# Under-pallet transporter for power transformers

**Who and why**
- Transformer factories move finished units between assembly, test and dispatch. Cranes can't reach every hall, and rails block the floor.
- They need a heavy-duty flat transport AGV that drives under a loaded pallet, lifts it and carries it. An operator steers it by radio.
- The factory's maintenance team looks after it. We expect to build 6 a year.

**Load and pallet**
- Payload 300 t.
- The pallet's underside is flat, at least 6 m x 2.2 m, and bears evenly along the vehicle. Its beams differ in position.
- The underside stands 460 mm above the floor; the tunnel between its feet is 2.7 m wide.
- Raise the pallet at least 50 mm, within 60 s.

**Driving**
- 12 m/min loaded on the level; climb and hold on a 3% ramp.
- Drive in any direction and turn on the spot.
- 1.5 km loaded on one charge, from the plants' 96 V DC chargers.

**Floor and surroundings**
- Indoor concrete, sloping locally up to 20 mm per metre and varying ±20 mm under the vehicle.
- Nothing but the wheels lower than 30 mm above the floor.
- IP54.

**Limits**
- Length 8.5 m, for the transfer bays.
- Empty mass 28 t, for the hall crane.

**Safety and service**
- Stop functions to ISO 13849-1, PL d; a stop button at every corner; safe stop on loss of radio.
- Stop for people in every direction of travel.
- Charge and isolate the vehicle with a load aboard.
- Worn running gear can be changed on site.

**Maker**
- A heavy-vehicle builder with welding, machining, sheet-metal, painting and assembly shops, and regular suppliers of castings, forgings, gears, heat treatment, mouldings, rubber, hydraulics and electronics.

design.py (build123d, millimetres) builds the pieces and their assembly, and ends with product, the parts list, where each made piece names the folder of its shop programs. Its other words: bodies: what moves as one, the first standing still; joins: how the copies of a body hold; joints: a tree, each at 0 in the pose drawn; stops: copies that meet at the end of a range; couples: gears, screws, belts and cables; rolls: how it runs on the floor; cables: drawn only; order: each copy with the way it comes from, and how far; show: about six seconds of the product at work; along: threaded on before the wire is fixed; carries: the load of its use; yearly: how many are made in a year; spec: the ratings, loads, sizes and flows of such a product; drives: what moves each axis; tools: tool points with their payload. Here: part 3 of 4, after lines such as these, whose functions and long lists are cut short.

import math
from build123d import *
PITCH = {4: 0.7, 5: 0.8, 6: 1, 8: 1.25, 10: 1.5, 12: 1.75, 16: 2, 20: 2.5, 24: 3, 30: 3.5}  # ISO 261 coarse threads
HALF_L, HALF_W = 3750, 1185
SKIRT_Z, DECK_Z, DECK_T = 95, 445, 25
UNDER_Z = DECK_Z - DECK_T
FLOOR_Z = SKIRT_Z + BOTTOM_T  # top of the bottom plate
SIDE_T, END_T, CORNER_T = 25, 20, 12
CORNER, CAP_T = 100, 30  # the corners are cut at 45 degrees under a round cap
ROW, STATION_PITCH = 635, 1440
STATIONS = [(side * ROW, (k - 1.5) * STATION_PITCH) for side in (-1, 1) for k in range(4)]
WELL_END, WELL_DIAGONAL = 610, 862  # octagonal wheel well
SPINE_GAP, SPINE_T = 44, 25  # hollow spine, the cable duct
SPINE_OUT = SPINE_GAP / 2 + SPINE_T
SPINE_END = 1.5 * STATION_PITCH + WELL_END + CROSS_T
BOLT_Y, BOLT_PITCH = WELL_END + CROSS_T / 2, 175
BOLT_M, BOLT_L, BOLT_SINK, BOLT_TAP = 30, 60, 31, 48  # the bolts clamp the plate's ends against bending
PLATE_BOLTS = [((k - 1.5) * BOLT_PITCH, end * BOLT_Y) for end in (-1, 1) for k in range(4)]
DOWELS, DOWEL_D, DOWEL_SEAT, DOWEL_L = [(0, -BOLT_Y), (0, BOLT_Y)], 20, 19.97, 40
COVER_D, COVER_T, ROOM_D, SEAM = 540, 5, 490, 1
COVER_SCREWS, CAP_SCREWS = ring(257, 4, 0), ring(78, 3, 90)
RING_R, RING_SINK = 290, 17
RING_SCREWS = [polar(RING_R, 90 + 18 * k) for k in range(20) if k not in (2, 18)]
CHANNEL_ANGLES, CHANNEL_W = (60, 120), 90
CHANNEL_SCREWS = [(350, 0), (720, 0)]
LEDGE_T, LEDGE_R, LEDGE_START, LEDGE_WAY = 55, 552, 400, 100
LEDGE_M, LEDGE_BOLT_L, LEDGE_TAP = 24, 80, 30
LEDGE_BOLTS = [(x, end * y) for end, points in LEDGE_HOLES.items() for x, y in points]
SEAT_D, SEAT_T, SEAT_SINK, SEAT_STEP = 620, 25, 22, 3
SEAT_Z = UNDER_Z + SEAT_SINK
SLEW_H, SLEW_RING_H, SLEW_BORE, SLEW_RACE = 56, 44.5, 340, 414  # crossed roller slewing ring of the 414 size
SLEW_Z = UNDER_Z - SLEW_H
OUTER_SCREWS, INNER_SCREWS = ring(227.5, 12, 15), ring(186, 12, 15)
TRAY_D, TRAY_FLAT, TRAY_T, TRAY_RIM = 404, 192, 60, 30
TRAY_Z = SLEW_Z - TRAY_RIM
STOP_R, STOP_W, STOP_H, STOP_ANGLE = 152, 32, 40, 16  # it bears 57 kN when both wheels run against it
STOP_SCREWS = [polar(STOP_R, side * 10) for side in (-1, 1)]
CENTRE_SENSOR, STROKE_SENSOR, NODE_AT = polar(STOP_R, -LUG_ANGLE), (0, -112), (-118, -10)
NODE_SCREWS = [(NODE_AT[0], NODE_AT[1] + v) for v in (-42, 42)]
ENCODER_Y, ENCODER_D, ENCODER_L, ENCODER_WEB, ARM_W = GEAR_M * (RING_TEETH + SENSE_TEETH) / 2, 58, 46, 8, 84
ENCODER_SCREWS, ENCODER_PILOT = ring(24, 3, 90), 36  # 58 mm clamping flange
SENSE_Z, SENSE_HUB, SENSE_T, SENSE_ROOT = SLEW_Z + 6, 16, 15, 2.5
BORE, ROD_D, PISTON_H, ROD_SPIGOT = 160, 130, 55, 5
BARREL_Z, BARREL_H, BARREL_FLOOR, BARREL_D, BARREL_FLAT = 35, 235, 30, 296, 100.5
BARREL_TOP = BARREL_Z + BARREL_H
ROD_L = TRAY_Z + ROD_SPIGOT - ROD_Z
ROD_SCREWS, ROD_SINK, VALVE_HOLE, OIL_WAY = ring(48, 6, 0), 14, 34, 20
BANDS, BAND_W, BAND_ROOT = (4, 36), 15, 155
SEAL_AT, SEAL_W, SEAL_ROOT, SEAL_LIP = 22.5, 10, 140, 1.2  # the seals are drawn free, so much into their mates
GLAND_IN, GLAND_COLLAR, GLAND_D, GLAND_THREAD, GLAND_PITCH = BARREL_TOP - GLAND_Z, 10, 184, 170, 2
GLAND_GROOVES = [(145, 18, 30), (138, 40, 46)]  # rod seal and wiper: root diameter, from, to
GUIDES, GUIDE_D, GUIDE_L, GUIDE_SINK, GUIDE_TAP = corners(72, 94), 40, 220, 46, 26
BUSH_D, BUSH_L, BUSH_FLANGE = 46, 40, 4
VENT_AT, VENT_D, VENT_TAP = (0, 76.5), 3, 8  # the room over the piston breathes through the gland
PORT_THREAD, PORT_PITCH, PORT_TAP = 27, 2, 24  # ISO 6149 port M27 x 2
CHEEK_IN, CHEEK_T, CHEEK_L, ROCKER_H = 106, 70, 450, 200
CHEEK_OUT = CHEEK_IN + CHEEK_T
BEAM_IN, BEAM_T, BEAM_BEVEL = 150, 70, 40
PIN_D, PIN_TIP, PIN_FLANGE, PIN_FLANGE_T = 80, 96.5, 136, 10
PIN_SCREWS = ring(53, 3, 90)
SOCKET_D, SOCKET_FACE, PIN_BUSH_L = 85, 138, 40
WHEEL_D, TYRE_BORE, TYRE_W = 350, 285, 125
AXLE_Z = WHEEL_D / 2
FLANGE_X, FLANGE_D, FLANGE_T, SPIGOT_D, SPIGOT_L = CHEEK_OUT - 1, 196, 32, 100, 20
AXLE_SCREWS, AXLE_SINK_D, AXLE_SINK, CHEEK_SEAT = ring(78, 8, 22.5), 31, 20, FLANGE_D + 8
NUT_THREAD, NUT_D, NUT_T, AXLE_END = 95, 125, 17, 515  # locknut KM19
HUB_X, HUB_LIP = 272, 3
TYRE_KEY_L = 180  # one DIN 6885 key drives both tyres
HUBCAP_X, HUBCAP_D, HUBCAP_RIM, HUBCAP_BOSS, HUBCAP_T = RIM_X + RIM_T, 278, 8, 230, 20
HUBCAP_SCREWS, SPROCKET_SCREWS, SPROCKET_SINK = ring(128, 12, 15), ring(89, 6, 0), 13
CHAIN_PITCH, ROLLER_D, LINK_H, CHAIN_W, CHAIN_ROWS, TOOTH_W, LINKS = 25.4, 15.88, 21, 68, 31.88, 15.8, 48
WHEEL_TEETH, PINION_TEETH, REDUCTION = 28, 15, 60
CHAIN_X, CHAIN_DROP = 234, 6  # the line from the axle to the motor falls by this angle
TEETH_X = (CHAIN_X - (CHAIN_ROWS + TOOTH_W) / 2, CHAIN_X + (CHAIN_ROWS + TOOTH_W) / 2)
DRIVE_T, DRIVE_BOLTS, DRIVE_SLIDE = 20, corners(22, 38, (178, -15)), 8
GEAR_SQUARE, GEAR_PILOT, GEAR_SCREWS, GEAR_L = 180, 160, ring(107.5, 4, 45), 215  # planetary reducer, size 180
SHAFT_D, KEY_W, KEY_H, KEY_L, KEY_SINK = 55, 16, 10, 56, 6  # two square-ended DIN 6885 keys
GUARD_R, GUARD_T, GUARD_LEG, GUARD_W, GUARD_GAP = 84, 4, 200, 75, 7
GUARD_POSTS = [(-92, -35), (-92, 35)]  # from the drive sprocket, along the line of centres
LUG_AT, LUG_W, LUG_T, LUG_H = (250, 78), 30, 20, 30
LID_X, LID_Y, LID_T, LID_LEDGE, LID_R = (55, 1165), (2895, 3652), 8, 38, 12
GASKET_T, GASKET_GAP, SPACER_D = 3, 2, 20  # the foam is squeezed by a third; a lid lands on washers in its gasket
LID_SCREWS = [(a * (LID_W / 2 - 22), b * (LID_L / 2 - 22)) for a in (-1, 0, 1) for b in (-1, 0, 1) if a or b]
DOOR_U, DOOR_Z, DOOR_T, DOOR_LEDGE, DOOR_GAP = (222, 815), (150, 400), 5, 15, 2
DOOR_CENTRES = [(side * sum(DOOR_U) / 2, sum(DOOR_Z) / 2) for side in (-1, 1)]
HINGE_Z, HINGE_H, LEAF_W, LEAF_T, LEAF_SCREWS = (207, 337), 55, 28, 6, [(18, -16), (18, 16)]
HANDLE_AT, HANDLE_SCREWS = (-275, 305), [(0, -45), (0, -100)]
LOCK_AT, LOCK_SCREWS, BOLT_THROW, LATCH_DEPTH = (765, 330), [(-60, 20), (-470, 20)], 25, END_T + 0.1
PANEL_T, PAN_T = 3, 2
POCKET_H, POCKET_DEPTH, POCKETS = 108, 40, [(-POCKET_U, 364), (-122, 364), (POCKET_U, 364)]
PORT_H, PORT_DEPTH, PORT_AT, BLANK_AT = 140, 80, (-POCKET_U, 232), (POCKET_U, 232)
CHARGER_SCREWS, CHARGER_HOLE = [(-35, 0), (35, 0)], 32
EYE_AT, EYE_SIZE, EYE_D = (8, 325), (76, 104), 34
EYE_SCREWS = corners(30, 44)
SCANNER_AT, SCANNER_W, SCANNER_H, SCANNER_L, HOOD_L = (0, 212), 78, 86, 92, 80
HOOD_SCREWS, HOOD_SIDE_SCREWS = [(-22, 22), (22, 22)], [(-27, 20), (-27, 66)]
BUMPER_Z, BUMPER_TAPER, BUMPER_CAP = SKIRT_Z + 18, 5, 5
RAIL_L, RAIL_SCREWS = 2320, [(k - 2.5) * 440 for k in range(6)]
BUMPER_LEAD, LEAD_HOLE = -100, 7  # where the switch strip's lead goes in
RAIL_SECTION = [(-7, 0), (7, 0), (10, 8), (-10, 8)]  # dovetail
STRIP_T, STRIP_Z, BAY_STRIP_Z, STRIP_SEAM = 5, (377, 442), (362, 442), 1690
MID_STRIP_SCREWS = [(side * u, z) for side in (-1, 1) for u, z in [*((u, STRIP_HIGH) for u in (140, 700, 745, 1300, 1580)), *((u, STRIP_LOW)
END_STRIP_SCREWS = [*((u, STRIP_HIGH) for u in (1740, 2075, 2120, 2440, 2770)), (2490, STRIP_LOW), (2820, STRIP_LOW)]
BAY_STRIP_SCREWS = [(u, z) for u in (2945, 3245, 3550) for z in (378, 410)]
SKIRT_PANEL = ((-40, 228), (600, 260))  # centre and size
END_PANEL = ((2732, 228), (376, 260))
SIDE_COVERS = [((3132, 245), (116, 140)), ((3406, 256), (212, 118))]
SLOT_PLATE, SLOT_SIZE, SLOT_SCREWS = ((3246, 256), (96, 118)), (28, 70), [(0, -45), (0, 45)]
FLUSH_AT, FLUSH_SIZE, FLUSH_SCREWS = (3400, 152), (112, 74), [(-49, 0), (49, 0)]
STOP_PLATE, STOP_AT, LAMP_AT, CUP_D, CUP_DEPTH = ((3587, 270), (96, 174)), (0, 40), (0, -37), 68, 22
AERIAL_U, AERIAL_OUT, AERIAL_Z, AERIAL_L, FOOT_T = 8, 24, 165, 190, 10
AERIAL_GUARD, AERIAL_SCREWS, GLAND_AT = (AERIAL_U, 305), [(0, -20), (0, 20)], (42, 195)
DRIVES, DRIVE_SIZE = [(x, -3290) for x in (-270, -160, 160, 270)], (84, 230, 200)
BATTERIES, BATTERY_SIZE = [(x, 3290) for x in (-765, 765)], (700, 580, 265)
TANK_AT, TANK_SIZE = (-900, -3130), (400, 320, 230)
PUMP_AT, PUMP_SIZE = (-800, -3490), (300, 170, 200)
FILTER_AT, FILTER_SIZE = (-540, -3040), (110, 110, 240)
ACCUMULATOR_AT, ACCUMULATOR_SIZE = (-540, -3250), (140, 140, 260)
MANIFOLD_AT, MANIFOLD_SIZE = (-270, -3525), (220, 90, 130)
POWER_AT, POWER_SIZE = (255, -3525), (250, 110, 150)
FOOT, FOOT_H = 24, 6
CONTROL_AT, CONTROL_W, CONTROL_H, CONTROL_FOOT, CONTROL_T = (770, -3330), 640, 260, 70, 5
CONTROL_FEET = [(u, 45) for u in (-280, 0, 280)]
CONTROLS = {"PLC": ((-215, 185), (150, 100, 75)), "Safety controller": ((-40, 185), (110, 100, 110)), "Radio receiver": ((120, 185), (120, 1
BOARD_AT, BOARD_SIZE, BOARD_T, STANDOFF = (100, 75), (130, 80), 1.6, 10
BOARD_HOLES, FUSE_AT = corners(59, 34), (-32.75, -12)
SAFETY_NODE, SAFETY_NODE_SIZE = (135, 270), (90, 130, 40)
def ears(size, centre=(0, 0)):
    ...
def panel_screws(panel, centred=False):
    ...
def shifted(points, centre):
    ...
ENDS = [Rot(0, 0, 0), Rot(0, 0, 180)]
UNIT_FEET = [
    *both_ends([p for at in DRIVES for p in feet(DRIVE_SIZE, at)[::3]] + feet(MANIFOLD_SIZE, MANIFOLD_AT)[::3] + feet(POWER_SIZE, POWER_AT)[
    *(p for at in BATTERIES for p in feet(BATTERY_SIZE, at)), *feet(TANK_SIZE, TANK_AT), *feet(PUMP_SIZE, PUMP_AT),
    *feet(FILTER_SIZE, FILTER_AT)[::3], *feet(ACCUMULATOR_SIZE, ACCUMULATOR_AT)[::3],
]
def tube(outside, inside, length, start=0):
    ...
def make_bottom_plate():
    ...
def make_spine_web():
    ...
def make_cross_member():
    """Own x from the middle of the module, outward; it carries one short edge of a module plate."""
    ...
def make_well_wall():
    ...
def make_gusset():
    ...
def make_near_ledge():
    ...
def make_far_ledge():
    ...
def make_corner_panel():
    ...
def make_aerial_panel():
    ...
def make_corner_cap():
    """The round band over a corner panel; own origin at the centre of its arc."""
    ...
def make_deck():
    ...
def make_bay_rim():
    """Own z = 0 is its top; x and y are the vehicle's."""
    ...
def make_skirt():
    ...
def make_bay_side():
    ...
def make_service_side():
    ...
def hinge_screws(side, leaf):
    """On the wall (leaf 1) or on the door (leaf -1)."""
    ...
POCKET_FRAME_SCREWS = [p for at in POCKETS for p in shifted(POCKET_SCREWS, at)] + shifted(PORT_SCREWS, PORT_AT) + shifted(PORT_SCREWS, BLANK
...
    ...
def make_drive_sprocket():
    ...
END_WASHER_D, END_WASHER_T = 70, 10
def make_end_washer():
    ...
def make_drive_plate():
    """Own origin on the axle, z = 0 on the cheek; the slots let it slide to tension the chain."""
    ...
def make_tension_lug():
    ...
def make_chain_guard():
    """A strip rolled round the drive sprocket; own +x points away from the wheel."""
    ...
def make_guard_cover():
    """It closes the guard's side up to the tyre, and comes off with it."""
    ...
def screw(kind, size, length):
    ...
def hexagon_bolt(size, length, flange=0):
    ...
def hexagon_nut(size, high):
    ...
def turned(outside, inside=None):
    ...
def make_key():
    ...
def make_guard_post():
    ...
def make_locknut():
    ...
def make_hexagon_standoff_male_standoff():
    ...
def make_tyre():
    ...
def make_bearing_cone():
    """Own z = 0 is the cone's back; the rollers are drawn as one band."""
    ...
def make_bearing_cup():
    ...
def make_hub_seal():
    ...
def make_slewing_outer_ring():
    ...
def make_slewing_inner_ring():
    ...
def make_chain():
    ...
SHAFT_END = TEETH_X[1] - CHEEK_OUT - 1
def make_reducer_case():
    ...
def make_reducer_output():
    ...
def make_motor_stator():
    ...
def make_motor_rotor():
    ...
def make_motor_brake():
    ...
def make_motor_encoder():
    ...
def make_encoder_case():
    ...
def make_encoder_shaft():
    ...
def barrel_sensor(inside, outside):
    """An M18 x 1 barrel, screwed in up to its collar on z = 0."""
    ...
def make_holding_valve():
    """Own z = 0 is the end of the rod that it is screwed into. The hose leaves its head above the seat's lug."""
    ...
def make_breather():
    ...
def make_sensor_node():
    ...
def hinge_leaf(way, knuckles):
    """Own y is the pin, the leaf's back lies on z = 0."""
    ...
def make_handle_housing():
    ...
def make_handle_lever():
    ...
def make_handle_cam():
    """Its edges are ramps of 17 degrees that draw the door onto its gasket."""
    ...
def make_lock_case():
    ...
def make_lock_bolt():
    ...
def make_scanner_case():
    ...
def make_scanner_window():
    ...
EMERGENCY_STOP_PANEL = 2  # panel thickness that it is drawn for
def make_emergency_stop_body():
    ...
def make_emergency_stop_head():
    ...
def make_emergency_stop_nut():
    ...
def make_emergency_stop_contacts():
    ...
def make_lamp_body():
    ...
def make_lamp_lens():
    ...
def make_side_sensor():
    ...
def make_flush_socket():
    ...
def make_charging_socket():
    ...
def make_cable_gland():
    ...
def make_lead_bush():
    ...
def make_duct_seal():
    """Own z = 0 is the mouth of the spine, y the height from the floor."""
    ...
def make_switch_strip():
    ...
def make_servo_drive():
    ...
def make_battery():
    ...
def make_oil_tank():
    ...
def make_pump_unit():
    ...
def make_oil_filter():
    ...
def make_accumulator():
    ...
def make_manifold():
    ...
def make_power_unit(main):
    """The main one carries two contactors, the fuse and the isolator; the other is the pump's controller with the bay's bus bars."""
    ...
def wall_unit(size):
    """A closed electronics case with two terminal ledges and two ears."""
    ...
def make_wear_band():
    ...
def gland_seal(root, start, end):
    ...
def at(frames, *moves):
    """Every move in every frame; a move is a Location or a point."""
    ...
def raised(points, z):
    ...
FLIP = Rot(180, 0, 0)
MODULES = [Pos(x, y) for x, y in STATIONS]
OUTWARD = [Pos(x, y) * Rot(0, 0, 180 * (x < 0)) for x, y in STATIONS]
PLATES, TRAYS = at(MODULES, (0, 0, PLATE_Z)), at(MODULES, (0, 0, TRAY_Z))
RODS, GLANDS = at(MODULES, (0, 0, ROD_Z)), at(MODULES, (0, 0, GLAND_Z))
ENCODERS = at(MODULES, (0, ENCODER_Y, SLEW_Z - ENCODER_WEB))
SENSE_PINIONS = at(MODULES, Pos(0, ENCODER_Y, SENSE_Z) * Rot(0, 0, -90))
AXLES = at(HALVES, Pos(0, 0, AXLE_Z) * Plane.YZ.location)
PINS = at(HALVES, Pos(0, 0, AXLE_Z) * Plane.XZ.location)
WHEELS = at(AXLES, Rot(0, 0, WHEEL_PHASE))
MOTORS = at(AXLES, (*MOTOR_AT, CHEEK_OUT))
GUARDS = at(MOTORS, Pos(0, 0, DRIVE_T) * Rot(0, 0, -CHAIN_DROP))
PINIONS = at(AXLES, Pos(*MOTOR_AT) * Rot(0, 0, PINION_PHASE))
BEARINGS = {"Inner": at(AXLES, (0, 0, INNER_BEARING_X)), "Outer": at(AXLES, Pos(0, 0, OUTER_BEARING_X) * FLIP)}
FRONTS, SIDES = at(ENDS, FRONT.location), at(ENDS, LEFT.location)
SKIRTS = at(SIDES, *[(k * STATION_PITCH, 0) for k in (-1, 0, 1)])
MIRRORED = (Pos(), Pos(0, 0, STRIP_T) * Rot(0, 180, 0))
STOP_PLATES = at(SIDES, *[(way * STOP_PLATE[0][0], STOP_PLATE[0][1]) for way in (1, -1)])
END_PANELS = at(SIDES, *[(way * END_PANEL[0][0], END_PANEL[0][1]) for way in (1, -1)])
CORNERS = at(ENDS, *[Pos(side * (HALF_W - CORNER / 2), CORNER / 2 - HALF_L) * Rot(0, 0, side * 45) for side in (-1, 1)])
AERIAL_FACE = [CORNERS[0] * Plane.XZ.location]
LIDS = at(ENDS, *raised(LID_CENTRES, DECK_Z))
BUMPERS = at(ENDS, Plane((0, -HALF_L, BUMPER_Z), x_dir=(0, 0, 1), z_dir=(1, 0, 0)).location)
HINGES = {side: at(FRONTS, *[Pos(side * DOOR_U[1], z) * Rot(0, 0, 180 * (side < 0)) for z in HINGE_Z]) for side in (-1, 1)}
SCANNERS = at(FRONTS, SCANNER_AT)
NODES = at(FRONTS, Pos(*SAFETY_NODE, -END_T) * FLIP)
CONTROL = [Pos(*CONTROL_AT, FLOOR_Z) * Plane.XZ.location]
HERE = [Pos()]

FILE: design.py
def diagonals(wall):
    """Both slanting walls of a wheel well at its outer (1) or inner (-1) side."""
    reach = HALF_W - SIDE_T - ROW if wall > 0 else ROW - SPINE_OUT
    x, y = (WELL_DIAGONAL - WELL_END + reach) / 2, (WELL_END + WELL_DIAGONAL - reach) / 2
    return at(OUTWARD, *[Pos(wall * x, end * y, FLOOR_Z) * Rot(0, 0, math.degrees(math.atan2(end, wall)) - 90) for end in (-1, 1)])


def ledges(end):
    """The ledge at the near (-1) or far (1) end of each wheel well; in one row it lies the other way up."""
    return [frame * Pos(0, 0, UNDER_Z - LEDGE_T / 2) * Rot(180 * (end * x < 0), 0, 0) for frame, (x, _) in zip(OUTWARD, STATIONS)]


PLACES = {
    "Bottom plate": [Pos(0, 0, SKIRT_Z)],
    "Spine web": [Plane.YZ.offset(x).location for x in (-SPINE_OUT, SPINE_GAP / 2)],
    "Cross member": at(OUTWARD, *[Pos(0, end * BOLT_Y) * Plane.XZ.location for end in (-1, 1)]),
    "Well wall": diagonals(1),
    "Gusset": diagonals(-1),
    "Near ledge": ledges(-1),
    "Far ledge": ledges(1),
    "Skirt": SKIRTS,
    "Service side": SIDES,
    "Bay side": SIDES,
    "End wall": FRONTS,
    "Aerial panel": at(CORNERS[:1], (0, 0, FLOOR_Z)),
    "Corner panel": at(CORNERS[1:], (0, 0, FLOOR_Z)),
    "Corner cap": at(ENDS, *[Pos(side * (HALF_W - CORNER), CORNER - HALF_L, UNDER_Z - CAP_T) * Rot(0, 0, 90 * (side > 0)) for side in (-1, 1)]),
    "Aerial foot": at(CORNERS[:1], (AERIAL_U, -AERIAL_OUT, AERIAL_Z)),
    "Deck": [Pos(0, 0, UNDER_Z)],
    "Bay rim": at(ENDS, (0, 0, DECK_Z)),
    # module plates
    "Plate dowel": at(MODULES, *raised(DOWELS, UNDER_Z - DOWEL_L / 2)),
    "Module plate": PLATES,

    "Plate bolt": at(PLATES, *raised(PLATE_BOLTS, -BOLT_SINK)),
    "Ledge bolt": at(MODULES, *[Pos(x, y, UNDER_Z - LEDGE_T) * FLIP for x, y in LEDGE_BOLTS]),
    "Ring screw": at(PLATES, *raised(RING_SCREWS, -RING_SINK)),
    "Round cover": PLATES,
    "Backing ring": at(PLATES, (0, 0, -COVER_T)),
    "Cover screw": at(PLATES, *COVER_SCREWS, *[p for angle in CHANNEL_ANGLES for p in along(angle, CHANNEL_SCREWS)], *CAP_SCREWS),
    "Centre cap": PLATES,
    "Right channel cover": PLATES,
    "Left channel cover": PLATES,
    # steering
    "Slewing seat": at(MODULES, (0, 0, SEAT_Z)),
    "Seat screw": at(MODULES, *raised(OUTER_SCREWS, SEAT_Z)),
    "Slewing outer ring": at(MODULES, (0, 0, SLEW_Z)),
    "Slewing inner ring": at(MODULES, (0, 0, SLEW_Z)),
    "Tray screw": at(MODULES, *raised(INNER_SCREWS, SLEW_Z + SLEW_RING_H - 12.5)),
    "Tray": TRAYS,
    "Stop dowel": at(TRAYS, (STOP_R, 0, TRAY_T - DOWEL_L / 2)),
    "Stop block": at(TRAYS, (0, 0, TRAY_T)),
    "Stop screw": at(TRAYS, *raised(STOP_SCREWS, TRAY_T + STOP_H)),
    "Centre sensor": at(TRAYS, (*CENTRE_SENSOR, TRAY_T)),
    "Stroke sensor": at(TRAYS, (*STROKE_SENSOR, TRAY_T)),
    "Sensor node": at(TRAYS, (*NODE_AT, TRAY_T)),
    "Node screw": at(TRAYS, *raised(NODE_SCREWS, TRAY_T + 4)),
    "Steering encoder": ENCODERS,
    "Encoder shaft": ENCODERS,
    "Encoder screw": at(ENCODERS, *raised(ENCODER_SCREWS, ENCODER_WEB)),
    "Encoder pinion": SENSE_PINIONS,
    "Pinion set screw": at(SENSE_PINIONS, Plane((-15, 0, SENSE_HUB / 2), z_dir=(-1, 0, 0)).location),
    # lift
    "Piston rod": RODS,
    "Rod screw": at(TRAYS, *raised(ROD_SCREWS, TRAY_T - ROD_SINK)),
    "Wear band": at(RODS, *[Pos(0, 0, z) * turn for turn in ENDS for z in BANDS]),
    "Piston seal": at(RODS, (0, 0, SEAL_AT)),
    "Holding valve": at(RODS, (0, 0, ROD_L)),
    "Guide rod": at(TRAYS, *raised(GUIDES, GUIDE_SINK - GUIDE_L)),
    "Guide screw": at(TRAYS, *raised(GUIDES, TRAY_T)),
    "Barrel": at(MODULES, (0, 0, BARREL_Z)),
    "Gland": GLANDS,
    "Rod seal": GLANDS,
    "Wiper": GLANDS,
    "Breather": at(GLANDS, (*VENT_AT, GLAND_H)),
    "Guide bush": at(MODULES, *raised(GUIDES, BARREL_TOP - BUSH_L)),
    "Pin bush": at(PINS, (0, 0, SOCKET_FACE - PIN_BUSH_L)),
    # rocker
    "Cheek": at(AXLES, (0, 0, CHEEK_OUT)),
    "Rocker beam": at(PINS, (0, 0, BEAM_IN + BEAM_T)),
    "Rocking pin": at(PINS, (0, 0, BEAM_IN + BEAM_T)),
    "Pin screw": at(PINS, *raised(PIN_SCREWS, BEAM_IN + BEAM_T + PIN_FLANGE_T)),
    "Stub axle": AXLES,
    "Axle screw": at(AXLES, *raised(AXLE_SCREWS, FLANGE_X + FLANGE_T - AXLE_SINK)),
    # wheels
    "Hub": WHEELS,
    **{f"{which} bearing {part}": places for which, places in BEARINGS.items() for part in ("cone", "cup")},
    "Hub seal": at(WHEELS, Pos(0, 0, HUB_X + 3) * FLIP),
    "Locknut": at(AXLES, (0, 0, NUT_X)),
    "Tyre": at(WHEELS, *[(0, 0, HUB_X + HUB_LIP + k * TYRE_W) for k in range(2)]),
    "Tyre key": WHEELS,
    "Rim": WHEELS,
    "Wheel cover": WHEELS,
    "Wheel screw": at(WHEELS, *raised(HUBCAP_SCREWS, HUBCAP_X + HUBCAP_RIM)),
    "Wheel sprocket": WHEELS,
    "Sprocket screw": at(WHEELS, *[Pos(u, v, TEETH_X[0] + SPROCKET_SINK) * FLIP for u, v in SPROCKET_SCREWS]),
    # drives
    "Chain": at(AXLES, Pos(0, 0, CHAIN_X) * Rot(0, 0, -CHAIN_DROP)),
    "Drive plate": at(AXLES, (0, 0, CHEEK_OUT)),
    "Drive bolt": at(AXLES, *raised(DRIVE_BOLTS, CHEEK_OUT + DRIVE_T)),
    "Tension lug": at(AXLES, Pos(*LUG_AT, CHEEK_OUT - LUG_H / 2) * Rot(0, 90, 0)),
    "Jack screw": at(AXLES, Pos(CHEEK_L / 2 + 50, LUG_AT[1], CHEEK_OUT - LUG_H / 2) * Rot(0, 90, 0)),
    "Jack nut": at(AXLES, Pos(LUG_AT[0] + LUG_T / 2, LUG_AT[1], CHEEK_OUT - LUG_H / 2) * Rot(0, 90, 0)),
    "Chain guard": GUARDS,
    "Guard cover": at(GUARDS, (0, 0, GUARD_W)),
    "Guard post": at(GUARDS, *GUARD_POSTS),
    "Guard screw": at(GUARDS, *raised(GUARD_POSTS, GUARD_W + PANEL_T)),
    **{name: MOTORS for name in ("Reducer case", "Motor stator", "Motor rotor", "Motor brake", "Motor encoder")},
    "Reducer output": at(PINIONS, (0, 0, CHEEK_OUT)),
    "Reducer screw": at(MOTORS, *raised(GEAR_SCREWS, DRIVE_T)),
    "Key": at(PINIONS, *ENDS),
    "Drive sprocket": PINIONS,
    "End washer": at(PINIONS, (0, 0, TEETH_X[1] + END_WASHER_T)),
    "End screw": at(PINIONS, (0, 0, TEETH_X[1] + END_WASHER_T)),
    # sides
    "Middle strip": SIDES,
    "End strip": at(SIDES, *MIRRORED),
    "Bay strip": at(SIDES, *MIRRORED),
    "Strip screw": at(SIDES, *raised(MID_STRIP_SCREWS + [(way * u, z) for way in (1, -1) for u, z in END_STRIP_SCREWS + BAY_STRIP_SCREWS], STRIP_T)),
    "Skirt panel": at(SKIRTS, SKIRT_PANEL[0]),
    "End panel": END_PANELS,
    "Panel screw": [p for k in range(2) for p in at(SKIRTS[3 * k:3 * k + 3], *raised(panel_screws(SKIRT_PANEL), PANEL_T)) + at(END_PANELS[2 * k:2 * k + 2], *raised(panel_screws(END_PANEL, True), PANEL_T))],
    "Small cover": at(SIDES, SIDE_COVERS[0][0]),
    "Long cover": at(SIDES, SIDE_COVERS[1][0]),
    "Slot plate": at(SIDES, SLOT_PLATE[0]),
    "Side sensor": at(SIDES, SLOT_PLATE[0]),
    "Side sensor screw": at(SIDES, *raised(shifted(SLOT_SCREWS, SLOT_PLATE[0]), PANEL_T)),
    "Side screw": at(SIDES, *raised([p for panel in (*SIDE_COVERS, SLOT_PLATE) for p in panel_screws(panel)] + [(way * u, z) for way in (1, -1) for u, z in panel_screws(STOP_PLATE)], PANEL_T)),
    "Pendant socket": at(SIDES, FLUSH_AT),
    "Socket screw": at(SIDES, *raised(shifted(FLUSH_SCREWS, FLUSH_AT), 5)),
    "Stop plate": STOP_PLATES,
    "Stop cup": at(STOP_PLATES, (*STOP_AT, -CUP_DEPTH)),
    **{name: at(STOP_PLATES, (*STOP_AT, PANEL_T - CUP_DEPTH)) for name in ("Stop button body", "Stop button head", "Stop button contacts")},
    "Stop button nut": at(STOP_PLATES, (*STOP_AT, EMERGENCY_STOP_PANEL - CUP_DEPTH)),
    **{name: at(STOP_PLATES, (*LAMP_AT, PANEL_T)) for name in ("Lamp body", "Lamp lens", "Lamp nut")},
    "Aerial guard": at(AERIAL_FACE, AERIAL_GUARD),
    "Aerial screw": at(AERIAL_FACE, *raised(shifted(AERIAL_SCREWS, AERIAL_GUARD), PANEL_T)),
    "Aerial": at(CORNERS[:1], (AERIAL_U, -AERIAL_OUT, AERIAL_Z)),
    "Cable gland": at(AERIAL_FACE, GLAND_AT),
    # ends
    "Lid gasket": at(LIDS, (0, 0, -LID_T - GASKET_GAP)),
    "Lid spacer": at(LIDS, *raised(LID_SCREWS, -LID_T - GASKET_GAP)),
    "Lid": LIDS,
    "Lid screw": at(LIDS, *LID_SCREWS),
    "Door gasket": at(FRONTS, *raised(DOOR_CENTRES, -DOOR_T - GASKET_GAP)),
    "Left door": FRONTS,
    "Right door": FRONTS,
    **{name: [p for k in range(2) for side in (-1, 1) for p in HINGES[side][2 * k:2 * k + 2]] for name in ("Hinge wall leaf", "Hinge door leaf")},
    "Hinge screw": at(FRONTS, *raised(hinge_screws(-1, 1) + hinge_screws(1, 1), LEAF_T)),
    "Door screw": at(FRONTS, *raised(hinge_screws(-1, -1) + hinge_screws(1, -1), LEAF_T)),
    "Handle housing": at(FRONTS, HANDLE_AT),
    "Handle lever": at(FRONTS, HANDLE_AT),
    "Handle cam": at(FRONTS, HANDLE_AT),
    "Handle screw": at(FRONTS, *[Pos(u, v, -DOOR_T) * FLIP for u, v in shifted(HANDLE_SCREWS, HANDLE_AT)]),
    "Lock case": at(FRONTS, LOCK_AT),
    "Lock bolt": at(FRONTS, (LOCK_AT[0] - 10, LOCK_AT[1])),
    "Lock screw": at(FRONTS, *[Pos(u, v, -DOOR_T - PANEL_T) * FLIP for u, v in shifted(LOCK_SCREWS, LOCK_AT)]),
    "Pocket frame": at(FRONTS, *POCKETS),
    "Pocket pan": at(FRONTS, *raised(POCKETS, -POCKET_DEPTH)),
    "Port frame": at(FRONTS, PORT_AT),
    "Port pan": at(FRONTS, (*PORT_AT, -PORT_DEPTH)),
    "Charging socket": at(FRONTS, (*PORT_AT, PAN_T - PORT_DEPTH)),
    "Charging screw": at(FRONTS, *[Pos(u, v, -PORT_DEPTH) * FLIP for u, v in shifted(CHARGER_SCREWS, PORT_AT)]),
    "Blank plate": at(FRONTS, BLANK_AT),
    "Sensor plate": at(FRONTS, EYE_AT),
    "Front screw": at(FRONTS, *raised(POCKET_FRAME_SCREWS + shifted(EYE_SCREWS, EYE_AT) + shifted(HOOD_SCREWS, SCANNER_AT), PANEL_T)),
    "Distance sensor": at(FRONTS, Pos(*EYE_AT, -END_T) * FLIP),
    "Scanner guard": SCANNERS,
    "Scanner case": SCANNERS,
    "Scanner window": SCANNERS,
    "Scanner screw": at(SCANNERS, *[Pos(side * HOOD_W / 2, v, w) * Rot(0, side * 90, 0) for side in (-1, 1) for v, w in HOOD_SIDE_SCREWS]),
    "Bumper rail": BUMPERS,
    "Rail screw": at(FRONTS, *[(u, BUMPER_Z, RAIL_SECTION[2][1]) for u in RAIL_SCREWS]),
    "Lead bush": at(BUMPERS, Pos(0, 0, BUMPER_LEAD) * Rot(-90, 0, 0)),
    "Bumper": BUMPERS,
    "Switch strip": BUMPERS,
    "Bumper cap": at(BUMPERS, *[Pos(0, 0, end * HALF_W) * Rot(-end * BUMPER_TAPER, 0, 0) * Pos(0, 0, end * BUMPER_CAP / 2) for end in (-1, 1)]),
    # inside the bays
    "Duct seal": at(ENDS, Plane.XZ.offset(SPINE_END).location),
    "Safety node": NODES,
    "Safety node screw": at(NODES, *raised(ears(SAFETY_NODE_SIZE), PANEL_T)),
    "Servo drive": at(ENDS, *raised(DRIVES, FLOOR_Z)),
    "Manifold": at(ENDS, (*MANIFOLD_AT, FLOOR_Z)),
    "Pump controller": at(ENDS[:1], (*POWER_AT, FLOOR_Z)),
    "Contactor unit": at(ENDS[1:], (*POWER_AT, FLOOR_Z)),
    "Battery": at(HERE, *raised(BATTERIES, FLOOR_Z)),
    "Oil tank": at(HERE, (*TANK_AT, FLOOR_Z)),
    "Pump unit": at(HERE, (*PUMP_AT, FLOOR_Z)),
    "Oil filter": at(HERE, (*FILTER_AT, FLOOR_Z)),
    "Accumulator": at(HERE, (*ACCUMULATOR_AT, FLOOR_Z)),
    "Foot screw": at(HERE, *raised(UNIT_FEET, FLOOR_Z + FOOT_H), *raised(shifted(CONTROL_FEET, CONTROL_AT), FLOOR_Z + CONTROL_T)),
    "Control panel": CONTROL,
    **{name: at(CONTROL, centre) for name, (centre, _) in CONTROLS.items()},
    "Control screw": at(CONTROL, *raised(control_screws(), PANEL_T)),
    "Standoff": at(CONTROL, *shifted(BOARD_HOLES, BOARD_AT)),
    "Stop board": at(CONTROL, (*BOARD_AT, STANDOFF)),
    "Board screw": at(CONTROL, *raised(shifted(BOARD_HOLES, BOARD_AT), STANDOFF + BOARD_T)),
}

SCREWS = {  # head, thread, length
    "Plate bolt": ("cap", BOLT_M, BOLT_L), "Ring screw": ("cap", 16, 35), "Cover screw": ("flat", 6, 12), "Seat screw": ("flat", 12, 40),
    "Tray screw": ("cap", 12, 55), "Node screw": ("cap", 5, 12), "Encoder screw": ("cap", 4, 12), "Pinion set screw": ("set", 6, 10),
    "Rod screw": ("cap", 12, 60), "Guide screw": ("flat", 12, 35), "Stop screw": ("flat", 12, 60), "Pin screw": ("flat", 10, 25), "Axle screw": ("cap", 20, 50),
    "Wheel screw": ("button", 8, 30), "Sprocket screw": ("cap", 12, 70), "Reducer screw": ("flat", 12, 35), "End screw": ("flat", 12, 35),
    "Strip screw": ("button", 6, 16), "Panel screw": ("button", 6, 12), "Side sensor screw": ("button", 5, 16), "Side screw": ("button", 5, 12),
    "Socket screw": ("flat", 5, 12), "Aerial screw": ("button", 5, 12), "Lid screw": ("flat", 10, 25), "Hinge screw": ("flat", 5, 12),
    "Door screw": ("flat", 5, 12), "Handle screw": ("cap", 5, 10), "Lock screw": ("cap", 5, 8), "Charging screw": ("cap", 5, 12),
    "Front screw": ("button", 5, 12), "Scanner screw": ("button", 5, 10), "Rail screw": ("flat", 6, 16), "Safety node screw": ("cap", 5, 10),
    "Foot screw": ("cap", 10, 20), "Control screw": ("cap", 5, 8), "Board screw": ("cap", 4, 8), "Guard screw": ("button", 8, 16),
    "Ledge bolt": ("cap", LEDGE_M, LEDGE_BOLT_L),
}


def placed(name, piece=None):
    piece = piece or screw(*SCREWS[name])
    return [place * piece for place in PLACES[name]]


if __name__ == "__main__":
    assembly = Compound(children=[
        *placed("Bottom plate", make_bottom_plate()),  # Bottom plate
        *placed("Spine web", make_spine_web()),  # Spine web
        *placed("Cross member", make_cross_member()),  # Cross member
        *placed("Well wall", make_well_wall()),  # Well wall
        *placed("Gusset", make_gusset()),  # Gusset
        *placed("Near ledge", make_near_ledge()),  # Near ledge
        *placed("Far ledge", make_far_ledge()),  # Far ledge
        *placed("Skirt", make_skirt()),  # Skirt
        *placed("Service side", make_service_side()),  # Service side
        *placed("Bay side", make_bay_side()),  # Bay side
        *placed("End wall", make_end_wall()),  # End wall
        *placed("Aerial panel", make_aerial_panel()),  # Aerial panel
        *placed("Corner panel", make_corner_panel()),  # Corner panel
        *placed("Corner cap", make_corner_cap()),  # Corner cap
        *placed("Aerial foot", make_aerial_foot()),  # Aerial foot
        *placed("Deck", make_deck()),  # Deck
        *placed("Bay rim", make_bay_rim()),  # Bay rim
        *placed("Plate dowel", turned([(DOWEL_D, 0, 2), (DOWEL_D, DOWEL_L, 2)])),  # Plate dowel
        *placed("Module plate", make_module_plate()),  # Module plate
        *placed("Plate bolt"),  # Plate bolt
        *placed("Ledge bolt"),  # Ledge bolt
        *placed("Ring screw"),  # Ring screw
        *placed("Round cover", make_round_cover()),  # Round cover
        *placed("Backing ring", make_backing_ring()),  # Backing ring
        *placed("Cover screw"),  # Cover screw
        *placed("Centre cap", make_centre_cap()),  # Centre cap
        *placed("Right channel cover", make_right_channel_cover()),  # Right channel cover
        *placed("Left channel cover", make_left_channel_cover()),  # Left channel cover
        *placed("Slewing seat", make_slewing_seat()),  # Slewing seat
        *placed("Seat screw"),  # Seat screw
        *placed("Slewing outer ring", make_slewing_outer_ring()),  # Slewing outer ring
        *placed("Slewing inner ring", make_slewing_inner_ring()),  # Slewing inner ring
        *placed("Tray screw"),  # Tray screw
        *placed("Tray", make_tray()),  # Tray
        *placed("Stop dowel", turned([(DOWEL_D, 0, 2), (DOWEL_D, DOWEL_L, 1)])),  # Stop dowel
        *placed("Stop block", make_stop_block()),  # Stop block
        *placed("Stop screw"),  # Stop screw
        *placed("Centre sensor", barrel_sensor(20, SEAT_Z - SEAT_T - TRAY_Z - TRAY_T - 3)),  # Centre sensor
        *placed("Stroke sensor", barrel_sensor(TRAY_T - 8, 18)),  # Stroke sensor
        *placed("Sensor node", make_sensor_node()),  # Sensor node
        *placed("Node screw"),  # Node screw
        *placed("Steering encoder", make_encoder_case()),  # Steering encoder
        *placed("Encoder shaft", make_encoder_shaft()),  # Encoder shaft
        *placed("Encoder screw"),  # Encoder screw
        *placed("Encoder pinion", make_encoder_pinion()),  # Encoder pinion
        *placed("Pinion set screw"),  # Pinion set screw
        *placed("Piston rod", make_piston_rod()),  # Piston rod
        *placed("Rod screw"),  # Rod screw
        *placed("Wear band", make_wear_band()),  # Wear band
        *placed("Piston seal", tube(BORE + 2 * SEAL_LIP, SEAL_ROOT, SEAL_W)),  # Piston seal
        *placed("Holding valve", make_holding_valve()),  # Holding valve
        *placed("Guide rod", make_guide_rod()),  # Guide rod
        *placed("Guide screw"),  # Guide screw
        *placed("Barrel", make_barrel()),  # Barrel
        *placed("Gland", make_gland()),  # Gland
        *placed("Rod seal", gland_seal(*GLAND_GROOVES[0])),  # Rod seal
        *placed("Wiper", gland_seal(*GLAND_GROOVES[1])),  # Wiper
        *placed("Breather", make_breather()),  # Breather
        *placed("Guide bush", make_guide_bush()),  # Guide bush
        *placed("Pin bush", turned([(SOCKET_D + 0.08, 0, 1), (SOCKET_D + 0.08, PIN_BUSH_L)], [(PIN_D + 0.04, 0), (PIN_D + 0.04, PIN_BUSH_L, 0.5)])),  # Pin bush
        *placed("Cheek", make_cheek()),  # Cheek
        *placed("Rocker beam", make_rocker_beam()),  # Rocker beam
        *placed("Rocking pin", make_rocking_pin()),  # Rocking pin
        *placed("Pin screw"),  # Pin screw
        *placed("Stub axle", make_stub_axle()),  # Stub axle
        *placed("Axle screw"),  # Axle screw
        *placed("Hub", make_hub()),  # Hub
        *placed("Inner bearing cone", make_bearing_cone()),  # Inner bearing cone
        *placed("Inner bearing cup", make_bearing_cup()),  # Inner bearing cup
        *placed("Outer bearing cone", make_bearing_cone()),  # Outer bearing cone
        *placed("Outer bearing cup", make_bearing_cup()),  # Outer bearing cup
        *placed("Hub seal", make_hub_seal()),  # Hub seal
        *placed("Locknut", make_locknut()),  # Locknut
        *placed("Tyre", make_tyre()),  # Tyre
        *placed("Tyre key", make_tyre_key()),  # Tyre key
        *placed("Rim", make_rim()),  # Rim
        *placed("Wheel cover", make_wheel_cover()),  # Wheel cover
        *placed("Wheel screw"),  # Wheel screw
        *placed("Wheel sprocket", make_wheel_sprocket()),  # Wheel sprocket
        *placed("Sprocket screw"),  # Sprocket screw
        *placed("Chain", make_chain()),  # Chain
        *placed("Drive plate", make_drive_plate()),  # Drive plate
        *placed("Drive bolt", hexagon_bolt(16, 50, 34.5)),  # Drive bolt
        *placed("Tension lug", make_tension_lug()),  # Tension lug
        *placed("Jack screw", hexagon_bolt(12, 50)),  # Jack screw
        *placed("Jack nut", hexagon_nut(12, 10.8)),  # Jack nut
        *placed("Chain guard", make_chain_guard()),  # Chain guard
        *placed("Guard cover", make_guard_cover()),  # Guard cover
        *placed("Guard post", make_guard_post()),  # Guard post
        *placed("Guard screw"),  # Guard screw
        *placed("Reducer case", make_reducer_case()),  # Reducer case
        *placed("Motor stator", make_motor_stator()),  # Motor stator
        *placed("Motor rotor", make_motor_rotor()),  # Motor rotor
        *placed("Motor brake", make_motor_brake()),  # Motor brake
        *placed("Motor encoder", make_motor_encoder()),  # Motor encoder
        *placed("Reducer output", make_reducer_output()),  # Reducer output
        *placed("Reducer screw"),  # Reducer screw
        *placed("Key", make_key()),  # Key
        *placed("Drive sprocket", make_drive_sprocket()),  # Drive sprocket
        *placed("End washer", make_end_washer()),  # End washer
        *placed("End screw"),  # End screw
        *placed("Middle strip", make_middle_strip()),  # Middle strip
        *placed("End strip", make_end_strip()),  # End strip
        *placed("Bay strip", make_bay_strip()),  # Bay strip
        *placed("Strip screw"),  # Strip screw
        *placed("Skirt panel", make_skirt_panel()),  # Skirt panel
        *placed("End panel", make_end_panel()),  # End panel
        *placed("Panel screw"),  # Panel screw
        *placed("Small cover", make_small_cover()),  # Small cover
        *placed("Long cover", make_long_cover()),  # Long cover
        *placed("Slot plate", make_slot_plate()),  # Slot plate
        *placed("Side sensor", make_side_sensor()),  # Side sensor
        *placed("Side sensor screw"),  # Side sensor screw
        *placed("Side screw"),  # Side screw
        *placed("Pendant socket", make_flush_socket()),  # Pendant socket
        *placed("Socket screw"),  # Socket screw
        *placed("Stop plate", make_stop_plate()),  # Stop plate
        *placed("Stop cup", make_stop_cup()),  # Stop cup
        *placed("Stop button body", make_emergency_stop_body()),  # Stop button body
        *placed("Stop button head", make_emergency_stop_head()),  # Stop button head
        *placed("Stop button contacts", make_emergency_stop_contacts()),  # Stop button contacts
        *placed("Stop button nut", make_emergency_stop_nut()),  # Stop button nut
        *placed("Lamp body", make_lamp_body()),  # Lamp body
        *placed("Lamp lens", make_lamp_lens()),  # Lamp lens
        *placed("Lamp nut", tube(29, 22, -6, -PANEL_T)),  # Lamp nut
        *placed("Aerial guard", make_aerial_guard()),  # Aerial guard
        *placed("Aerial screw"),  # Aerial screw
        *placed("Aerial", turned([(10, -FOOT_T, 0.5), (10, 0), (20, 0), (20, 12, 2), (13, 12), (13, AERIAL_L, 4)])),  # Aerial
        *placed("Cable gland", make_cable_gland()),  # Cable gland
        *placed("Lid gasket", make_lid_gasket()),  # Lid gasket
        *placed("Lid spacer", tube(SPACER_D, 10.5, GASKET_GAP)),  # Lid spacer
        *placed("Lid", make_lid()),  # Lid
        *placed("Lid screw"),  # Lid screw
        *placed("Door gasket", make_door_gasket()),  # Door gasket
        *placed("Left door", make_left_door()),  # Left door
        *placed("Right door", make_right_door()),  # Right door
        *placed("Hinge wall leaf", hinge_leaf(1, [(-20, 15), (20, 15)])),  # Hinge wall leaf
        *placed("Hinge door leaf", hinge_leaf(-1, [(0, 24.8)])),  # Hinge door leaf
        *placed("Hinge screw"),  # Hinge screw
        *placed("Door screw"),  # Door screw
        *placed("Handle housing", make_handle_housing()),  # Handle housing
        *placed("Handle lever", make_handle_lever()),  # Handle lever
        *placed("Handle cam", make_handle_cam()),  # Handle cam
        *placed("Handle screw"),  # Handle screw
        *placed("Lock case", make_lock_case()),  # Lock case
        *placed("Lock bolt", make_lock_bolt()),  # Lock bolt
        *placed("Lock screw"),  # Lock screw
        *placed("Pocket frame", make_pocket_frame()),  # Pocket frame
        *placed("Pocket pan", make_pocket_pan()),  # Pocket pan
        *placed("Port frame", make_port_frame()),  # Port frame

        *placed("Port pan", make_port_pan()),  # Port pan
        *placed("Charging socket", make_charging_socket()),  # Charging socket
        *placed("Charging screw"),  # Charging screw
        *placed("Blank plate", make_blank_plate()),  # Blank plate
        *placed("Sensor plate", make_sensor_plate()),  # Sensor plate
        *placed("Front screw"),  # Front screw
        *placed("Distance sensor", barrel_sensor(END_T - 2, 40)),  # Distance sensor
        *placed("Scanner guard", make_scanner_guard()),  # Scanner guard
        *placed("Scanner case", make_scanner_case()),  # Scanner case
        *placed("Scanner window", make_scanner_window()),  # Scanner window
        *placed("Scanner screw"),  # Scanner screw
        *placed("Bumper rail", make_bumper_rail()),  # Bumper rail
        *placed("Rail screw"),  # Rail screw
        *placed("Lead bush", make_lead_bush()),  # Lead bush
        *placed("Bumper", make_bumper()),  # Bumper
        *placed("Switch strip", make_switch_strip()),  # Switch strip
        *placed("Bumper cap", make_bumper_cap()),  # Bumper cap
        *placed("Duct seal", make_duct_seal()),  # Duct seal
        *placed("Safety node", wall_unit(SAFETY_NODE_SIZE)),  # Safety node
        *placed("Safety node screw"),  # Safety node screw
        *placed("Servo drive", make_servo_drive()),  # Servo drive
        *placed("Manifold", make_manifold()),  # Manifold
        *placed("Pump controller", make_power_unit(False)),  # Pump controller
        *placed("Contactor unit", make_power_unit(True)),  # Contactor unit
        *placed("Battery", make_battery()),  # Battery
        *placed("Oil tank", make_oil_tank()),  # Oil tank
        *placed("Pump unit", make_pump_unit()),  # Pump unit
        *placed("Oil filter", make_oil_filter()),  # Oil filter
        *placed("Accumulator", make_accumulator()),  # Accumulator
        *placed("Foot screw"),  # Foot screw
        *placed("Control panel", make_control_panel()),  # Control panel
        *placed("PLC", wall_unit(CONTROLS["PLC"][1])),  # PLC
        *placed("Safety controller", wall_unit(CONTROLS["Safety controller"][1])),  # Safety controller
        *placed("Radio receiver", wall_unit(CONTROLS["Radio receiver"][1])),  # Radio receiver
        *placed("Converter", wall_unit(CONTROLS["Converter"][1])),  # Converter
        *placed("Control screw"),  # Control screw
        *placed("Standoff", make_hexagon_standoff_male_standoff()),  # Standoff
        *placed("Stop board", make_stop_board()),  # Stop board
        *placed("Board screw"),  # Board screw
    ])


# ---- Product
COUNT = len(MODULES)
RED, BRIGHT_RED, RUNNING_GEAR = "#781014 paint", "#c42018 paint", "#2b2b2d paint"
S355, S235 = "structural steel S355", "mild steel S235"
STANDARDS = {"cap": "ISO4762", "button": "ISO7380", "flat": "ISO10642", "set": "ISO4026"}
GEAR_MOTOR = f"servo gear motor 96 V 3 kW 1500 rpm with planetary reducer {REDUCTION}:1, spring brake 24 V 25 N m and absolute encoder"
# The ring is only ever pressed together by the load, so three of every four rollers are set to carry thrust
SLEWING_RING = "crossed roller slewing bearing 340 x 505 x 56, rollers set 3 to 1, outer teeth m5 z99, lip seals, static thrust 780 kN"
WHEEL_BEARING = "taper roller bearing 32020, 100 x 150 x 32"
ENCODER = "multiturn absolute rotary encoder 58 mm, CANopen, 24 V, IP67"
STOP_BUTTON = "emergency stop button 22 mm, 40 mm head, twist release, 2 NC"
LAMP = "signal lamp 22 mm, 50 mm lens, LED 24 V, white"
SCANNER = "safety laser scanner 24 V 5 W, 270 degrees, 10 m"
HINGE, HANDLE, LOCK = "zinc screw-on hinge 55 x 56, 180 degrees", "swing handle latch 145 x 40 with cam", "key rod lock, 490 long, throw 25"


def every(*names):
    return [f"{name}-{k + 1}" for name in names for k in range(len(PLACES[name]))]


def share(k, among, *names):
    """The copies of each name that belong to the k-th module, wheel, end or corner."""
    return [copy for name in names for n in [len(PLACES[name]) // among] for copy in every(name)[k * n:(k + 1) * n]]


def thread(male, d, start, end, pitch=None, centre=(0, 0)):
    return {"male": male, "d": d, "pitch": pitch or PITCH[d], "from": [*centre, start], "to": [*centre, end]}


def holes(d, points, start, end):
    return [thread(False, d, start, end, centre=point) for point in points]


def made(name, material, finish, threads=None):
    return name, {"folder": name.lower().replace(" ", "_"), "material": material, "finish": finish, **({"threads": threads} if threads else {})}


def bought(name, unit, material, finish, grams, threads=None):
    return name, {"bought": unit, "material": material, "finish": finish, "grams": grams, **({"threads": threads} if threads else {})}


def fastener(name):
    kind, size, length = SCREWS[name]
    dark = kind == "cap" and name not in ("Plate bolt", "Ring screw") or name == "Lid screw"
    return name, {"bought": f"{STANDARDS[kind]} M{size}x{length}", "finish": "blackened steel" if dark else "zinc steel"}


PIECES = dict([
    *[made(name, S355, RED) for name in ("Bottom plate", "Spine web", "Cross member", "Well wall", "Gusset", "Skirt", "Service side", "Bay side", "Aerial panel", "Corner panel", "Corner cap", "Aerial foot", "Deck", "Bay rim")],
    made("End wall", S355, RED, [thread(False, 18, 0, -END_T, 1, EYE_AT)]),
    *[made(name, S235, RED) for name in ("Lid", "Left door", "Right door", "Skirt panel", "End panel", "Small cover", "Long cover", "Slot plate", "Pocket frame", "Pocket pan", "Port frame", "Port pan", "Blank plate", "Sensor plate")],
    *[made(name, S235, BRIGHT_RED) for name in ("Stop plate", "Stop cup", "Aerial guard", "Scanner guard")],
    *[made(name, "aluminium 5052-H32", "white paint") for name in ("Middle strip", "End strip", "Bay strip")],
    *[made(name, "foam", "black rubber") for name in ("Lid gasket", "Door gasket")],  # closed-cell EPDM
    *[made(name, "rubber EPDM", "black rubber") for name in ("Bumper", "Bumper cap")],
    made("Bumper rail", "aluminium 6063-T6", "aluminium"),
    made("Control panel", S235, "zinc steel"),
    made("Stop board", "FR4", "green"),
    made("Module plate", "alloy steel 42CrMo4", "steel"),  # plate bought quenched and tempered, +QT to EN 10083-3, yield 650 MPa
    *[made(name, S355, "steel") for name in ("Round cover", "Backing ring", "Centre cap", "Right channel cover", "Left channel cover", "Slewing seat")],
    made("Tray", S355, RUNNING_GEAR, [thread(False, 18, TRAY_T, 0, 1, centre) for centre in (STROKE_SENSOR, CENTRE_SENSOR)]),
    made("Stop block", S355, "blackened steel"),
    made("Encoder pinion", "brass C360", "brass"),
    made("Piston rod", "steel C45", "chrome", [thread(False, PORT_THREAD, round(PORT_START, 1), ROD_L - PORT_TAP, PORT_PITCH)]),
    made("Barrel", S355, RUNNING_GEAR, [thread(False, GLAND_THREAD, BARREL_H, THREAD_START, GLAND_PITCH)]),
    made("Gland", "ductile iron", "steel", [thread(True, GLAND_THREAD, 15, GLAND_IN - 4, GLAND_PITCH)]),
    made("Guide rod", "alloy steel 42CrMo4", "chrome"),
    made("Guide bush", "phosphor bronze", "bronze"),
    *[made(name, S355, RUNNING_GEAR) for name in ("Cheek", "Rocker beam", "Drive plate", "Tension lug", "Wheel cover")],
    *[made(name, S235, RUNNING_GEAR) for name in ("Chain guard", "Guard cover")],
    made("Rocking pin", "alloy steel 42CrMo4", "ground steel"),
    made("Stub axle", "alloy steel 42CrMo4", "steel", [thread(True, NUT_THREAD, NUT_X - 1, AXLE_END, 2)]),
    made("Hub", S355, RUNNING_GEAR),
    made("Rim", S355, "#b01820 paint"),
    *[made(name, "steel C45", "blackened steel") for name in ("Wheel sprocket", "Drive sprocket", "End washer")],
    *[made(name, S355, RED) for name in ("Near ledge", "Far ledge")],
    *[fastener(name) for name in SCREWS],
    bought("Plate bolt", f"socket cap screw M{BOLT_M} x {BOLT_L}, 10.9", "bolt steel 23MnB4", "zinc steel", 600, [thread(True, BOLT_M, 0, -BOLT_L)]),
    bought("Drive bolt", "flange bolt DIN6921 M16 x 50, 10.9", "bolt steel 23MnB4", "zinc steel", 130, [thread(True, 16, 0, -50)]),
    ("Jack screw", {"bought": "ISO4017 M12x50"}),
    ("Plate dowel", {"bought": f"ISO2338 {DOWEL_D}x{DOWEL_L}"}),
    bought("Stop dowel", f"hardened dowel pin {DOWEL_D} m6 x {DOWEL_L}, ISO 8734", "bearing steel 100Cr6", "ground steel", 97),
    ("Jack nut", {"bought": "ISO4032 M12"}),
    ("Lid spacer", {"bought": "ISO7089 M10"}),
    bought("Breather", "sintered bronze breather plug M5", "phosphor bronze", "bronze", 2, [thread(True, 5, 0, -6)]),
    bought("Slewing outer ring", SLEWING_RING, "alloy steel 42CrMo4", "steel", 18200, holes(12, OUTER_SCREWS, SLEW_H, SLEW_H - 22)),
    bought("Slewing inner ring", SLEWING_RING, "alloy steel 42CrMo4", "steel", 15500),
    bought("Centre sensor", "inductive switch M18 x 1, 24 V", "brass", "chrome", 60, [thread(True, 18, 0, -20, 1)]),
    bought("Stroke sensor", "laser distance sensor M18 x 1, 24 V, 20 to 200 mm", "brass", "chrome", 90, [thread(True, 18, 0, 8 - TRAY_T, 1)]),
    bought("Distance sensor", "laser distance sensor M18 x 1, 24 V, 5 m", "brass", "black plastic", 80, [thread(True, 18, 0, 2 - END_T, 1)]),
    bought("Sensor node", "junction box with CANopen I/O, 24 V, 4 sockets M8, IP67", "PA6", "yellow plastic", 120),
    bought("Steering encoder", ENCODER, "aluminium", "aluminium", 300, holes(4, ENCODER_SCREWS, 0, -8)),
    bought("Encoder shaft", ENCODER, "stainless steel 304", "steel", 40),
    bought("Wear band", "half shell of a two-piece piston guide ring 160 x 155 x 15", "phenolic laminate", "brown plastic", 12),
    bought("Piston seal", "hydraulic piston seal 160 x 140 x 10, 400 bar", "rubber NBR", "blue plastic", 55),
    bought("Rod seal", "hydraulic rod seal 130 x 145 x 12, 400 bar", "rubber NBR", "blue plastic", 45),
    bought("Wiper", "rod wiper seal 130 x 138 x 6", "rubber NBR", "black rubber", 12),
    bought("Holding valve", "coaxial load-holding seat valve with 24 V solenoid and banjo head, M27 x 2, 350 bar", "steel", "zinc steel", 1100, [thread(True, PORT_THREAD, 0, -18, PORT_PITCH)]),
    bought("Pin bush", "wrapped bronze bush 80 x 85 x 40, self-lubricating", "phosphor bronze", "bronze", 220),
    *[bought(f"{which} bearing {part}", WHEEL_BEARING, "bearing steel 100Cr6", "ground steel", grams) for which in BEARINGS for part, grams in (("cone", 1300), ("cup", 600))],
    bought("Hub seal", "rotary shaft seal 120 x 140 x 13, type AS", "rubber NBR", "black rubber", 90),
    bought("Locknut", "self-locking shaft nut KM19, M95 x 2", "steel C45", "steel", 620, [thread(False, NUT_THREAD, 0, NUT_T, 2)]),
    bought("Tyre", "press-on tyre 350 x 125 x 285, polyurethane 60 Shore D on a steel band with keyway", "polyurethane", "#262626 rubber", 11000),
    bought("Chain", f"roller chain 16B-2, duplex, {LINKS} pitches", "steel", "grey steel", 6500),
    bought("Reducer case", GEAR_MOTOR, "steel", "grey paint", 26000, holes(12, GEAR_SCREWS, 0, -24)),
    bought("Reducer output", GEAR_MOTOR, "steel", "steel", 14000, holes(12, [(0, 0)], SHAFT_END, SHAFT_END - 28)),
    bought("Motor stator", GEAR_MOTOR, "aluminium", "black paint", 15000),
    bought("Motor rotor", GEAR_MOTOR, "steel", "steel", 7500),
    bought("Motor brake", GEAR_MOTOR, "steel", "dark grey paint", 4500),
    bought("Motor encoder", GEAR_MOTOR, "aluminium", "aluminium", 500),
    bought("Key", f"parallel key DIN6885 B {KEY_W} x {KEY_H} x {KEY_L}", "steel C45", "steel", 70),
    bought("Tyre key", f"parallel key DIN6885 A {KEY_W} x {KEY_H} x {TYRE_KEY_L}", "steel C45", "steel", 222),
    bought("Guard post", f"male-female hexagon standoff M8 x {GUARD_W} + 14, 13 across flats, steel", "steel", "zinc steel", 85, [thread(True, 8, 0, -14), thread(False, 8, GUARD_W, GUARD_W - 16)]),
    bought("Side sensor", "optical obstacle sensor 24 V, IP65", "PC", "black plastic", 150, holes(5, SLOT_SCREWS, 0, -15)),
    bought("Pendant socket", "flush socket with flap for the wired pendant, 24 V, IP65", "PA6", "black plastic", 130),
    bought("Stop button body", STOP_BUTTON, "pa6", "black plastic", 14, [thread(True, 22, -13, -0.5, 1.5)]),
    bought("Stop button head", STOP_BUTTON, "pa6", "red plastic", 14),
    bought("Stop button nut", STOP_BUTTON, "pa6", "grey plastic", 4, [thread(False, 22, -8.122, -2.024, 1.5)]),
    bought("Stop button contacts", STOP_BUTTON, "pa6", "grey plastic", 28),
    bought("Lamp body", LAMP, "PA6", "grey plastic", 25, [thread(True, 22, 0, -28, 1.5)]),
    bought("Lamp lens", LAMP, "PC", "white plastic", 10),
    bought("Lamp nut", LAMP, "PA6", "grey plastic", 4, [thread(False, 22, -PANEL_T, -PANEL_T - 6, 1.5)]),
    bought("Aerial", "rod aerial 2.4 GHz, stud M10", "ABS", "black plastic", 60, [thread(True, 10, 0, -FOOT_T)]),
    bought("Cable gland", "cable gland M16, cable 4 to 8 mm, IP68", "PA6", "white plastic", 8, [thread(True, 16, 0, -10)]),
    bought("Hinge wall leaf", HINGE, "zinc", "zinc steel", 70),
    bought("Hinge door leaf", HINGE, "zinc", "zinc steel", 60),
    bought("Handle housing", HANDLE, "zinc", "zinc steel", 300, holes(5, HANDLE_SCREWS, 0, 7)),
    bought("Handle lever", HANDLE, "zinc", "chrome", 120),
    bought("Handle cam", HANDLE, "steel", "zinc steel", 35),
    bought("Lock case", LOCK, "steel", "brass", 700),
    bought("Lock bolt", LOCK, "steel", "zinc steel", 135),
    bought("Charging socket", "battery charging socket 175 A, two finger-safe poles and earth", "PC", "red plastic", 280, holes(5, CHARGER_SCREWS, 0, 12)),
    bought("Scanner case", SCANNER, "aluminium", BRIGHT_RED, 550, [{"male": False, "d": 5, "pitch": PITCH[5], "from": [side * SCANNER_W / 2, v, w], "to": [side * (SCANNER_W / 2 - 9), v, w]} for side in (-1, 1) for v, w in HOOD_SIDE_SCREWS]),
    bought("Scanner window", SCANNER, "PC", "black plastic", 90),
    bought("Lead bush", "push-in cable grommet for a 7 mm hole, cable 5 mm", "rubber EPDM", "black rubber", 0.3),
    bought("Switch strip", "safety switch strip 2320 long, 8k2 end resistor", "TPE", "yellow plastic", 280),
    bought("Duct seal", "split cable entry seal 44 x 285 x 30, IP54", "foam", "black rubber", 40),
    bought("Safety node", "junction box with safe I/O, 24 V, 16 terminals, CANopen Safety", "PC", "yellow plastic", 450),
    bought("Servo drive", "twin servo drive 96 V, 2 x 40 A, 80 A peak, safe torque off, brake outputs, CANopen", "aluminium", "aluminium", 5500),
    bought("Manifold", "hydraulic manifold, two proportional valves 24 V, relief 250 bar, pressure gauge 400 bar", "steel", "zinc steel", 23000),
    bought("Pump controller", "pump motor controller 96 V 150 A with bus bars and branch fuses", "aluminium", "aluminium", 7000),
    bought("Contactor unit", "power distribution unit 96 V 600 A: fuse, isolator, precharge, two contactors with mirror contacts, branch fuses, insulation monitor", "PA6-GF30 V0", "dark grey plastic", 11000),
    bought("Battery", "lithium iron phosphate battery pack 96 V 314 Ah with management board, protection and thermistors", "steel", "blue paint", 240000),
    bought("Oil tank", "hydraulic tank 28 l with breather and return filter, filled", "steel", "grey paint", 42000),
    bought("Pump unit", "gear pump 20 l/min 250 bar with motor 96 V 10 kW", "steel", "grey paint", 52000),
    bought("Oil filter", "pressure filter 10 micron, 350 bar", "steel", "zinc steel", 7500),
    bought("Accumulator", "diaphragm accumulator 1 l, 250 bar, on its safety block", "steel", "black paint", 13000),
    bought("PLC", "motion PLC 24 V 15 W, CANopen and Ethernet", "PC", "grey plastic", 700),
    bought("Safety controller", "two-channel safety controller 24 V, PL d", "PC", "yellow plastic", 600),
    bought("Radio receiver", "radio control receiver 2.4 GHz, 24 V, with stop outputs", "PC", "orange plastic", 500),
    bought("Converter", "DC-DC converter 96 V to 24 V, 1000 W", "aluminium", "aluminium", 1600),
    bought("Standoff", "male-female hexagon standoff M4 x 10 + 8, 7 across flats, brass", "brass", "brass", 3.61, [thread(True, 4, -1.05, -8), thread(False, 4, STANDOFF, STANDOFF - 8)]),
])

BODIES, JOINTS, JOINS, STOPS, COUPLES, DRIVEN, ORDER = {"frame": ["Bottom plate-1"]}, [], [], [], [], [], []
UP, DOWN = [0, 0, 1], [0, 0, -1]


def join(how, copies, *others):
    JOINS.extend([copy, other, how] for copy in copies for other in others)


def put(copies, way=None, travel=None, **more):
    return {"put": copies, **({"from": list(way), "travel": travel} if way else {}), **more}


def aside(name, *steps):
    return {"group": name, "steps": list(steps)}


def way_of(frame, direction=(0, 0, 1)):
    return [round(v, 6) for v in (frame * Pos(*direction)).position - frame.position]


def spot(frame, point=(0, 0, 0)):
    return [round(v, 3) for v in (frame * Pos(*point)).position]


def minus(way):
    return [-v for v in way]


def joint(name, kind, parent, point, axis, span=None, **more):
    JOINTS.append({"name": name, "type": kind, "on": parent, "moves": name, "at": point, "axis": axis, **({"range": span} if span else {}), **more})


# The frame is preheated and MAG welded from the bottom plate up, with fillets inside. Its outer seams are bevelled by hand and ground flush,
# and the bottom plate, too long for the paint line, is sprayed by hand; neither is a step of the programs
# Screws of the plates and modules are grade 10.9. They, the glands and the tapped-through screws of lids and doors are set with a locking
# sealant; the bays' small covers are bedded on sealant, and the corners of their pans are welded shut
BOTTOM = "Bottom plate-1"
WALLS = every("Skirt", "Service side", "Bay side")
join("weld", every("Spine web", "Cross member", "Well wall", "Gusset", "End wall", "Aerial panel", "Corner panel") + WALLS, BOTTOM)
join("weld", every("Spine web", "Cross member") + WALLS, "Deck-1")
join("weld", every("Aerial foot"), "Aerial panel-1")
for k in range(2):
    join("weld", share(k, 2, "Cross member"), f"Spine web-{k + 1}")
    join("weld", share(k, 2, "End wall", "Service side", "Corner cap") + share(1 - k, 2, "Bay side") + ["Deck-1"], f"Bay rim-{k + 1}")
    join("weld", share(k, 2, "Corner cap") + every("Aerial panel", "Corner panel")[2 * k:2 * k + 2], f"End wall-{k + 1}")
# The ledges are welded under a flat jig that lies on both cross members, so that all four tops are in one plane. Their seams are
# bevelled by hand from both sides, welded through and ground flush under the plate and beside the bolts' heads
for m, (x, _) in enumerate(STATIONS):
    own = lambda *names: share(m, COUNT, *names)
    for ledge, member, wall in zip(own("Near ledge", "Far ledge")[::1 if x > 0 else -1], own("Cross member"), own("Well wall")):
        join("weld", [ledge], member, wall, f"Spine web-{1 + (x > 0)}", "Deck-1")
        join("weld", [wall], member)
ORDER += [
    put([BOTTOM]), *[put([copy], UP, 400) for copy in every("Spine web")], put(every("Cross member"), UP, 400), put(every("Gusset"), UP, 400),
    put(every("Well wall"), UP, 400), put(every("Near ledge", "Far ledge"), UP, 100),
    *[put(share(k, 2, "Skirt", "Service side", "Bay side"), way_of(SIDES[k]), 100) for k in range(2)],
    put(every("End wall"), UP, 400), put(every("Aerial panel", "Corner panel"), UP, 400), put(every("Aerial foot"), way_of(AERIAL_FACE[0]), 60),
    put(every("Corner cap"), UP, 100), put(["Deck-1"], UP, 100), put(every("Bay rim"), UP, 100),
    put(every("Plate dowel"), UP, 80), put(every("Module plate"), UP, 100), put(every("Plate bolt"), UP, 120), put(every("Ledge bolt"), DOWN, 380),
]

WHEEL_TORQUE = round(19.1 * REDUCTION * WHEEL_TEETH / PINION_TEETH * 0.89, -1)  # N m: rated motor torque through reducer and chain
WHEEL_SPEED = round(math.degrees(15000 / 60 / AXLE_Z))  # 15 m/min
WORKING_BAR, RELIEF_BAR = 220, 250
LIFT_FORCE, LIFT_PEAK = [round(bar / 10 * math.pi * BORE ** 2 / 4, -3) for bar in (WORKING_BAR, RELIEF_BAR)]
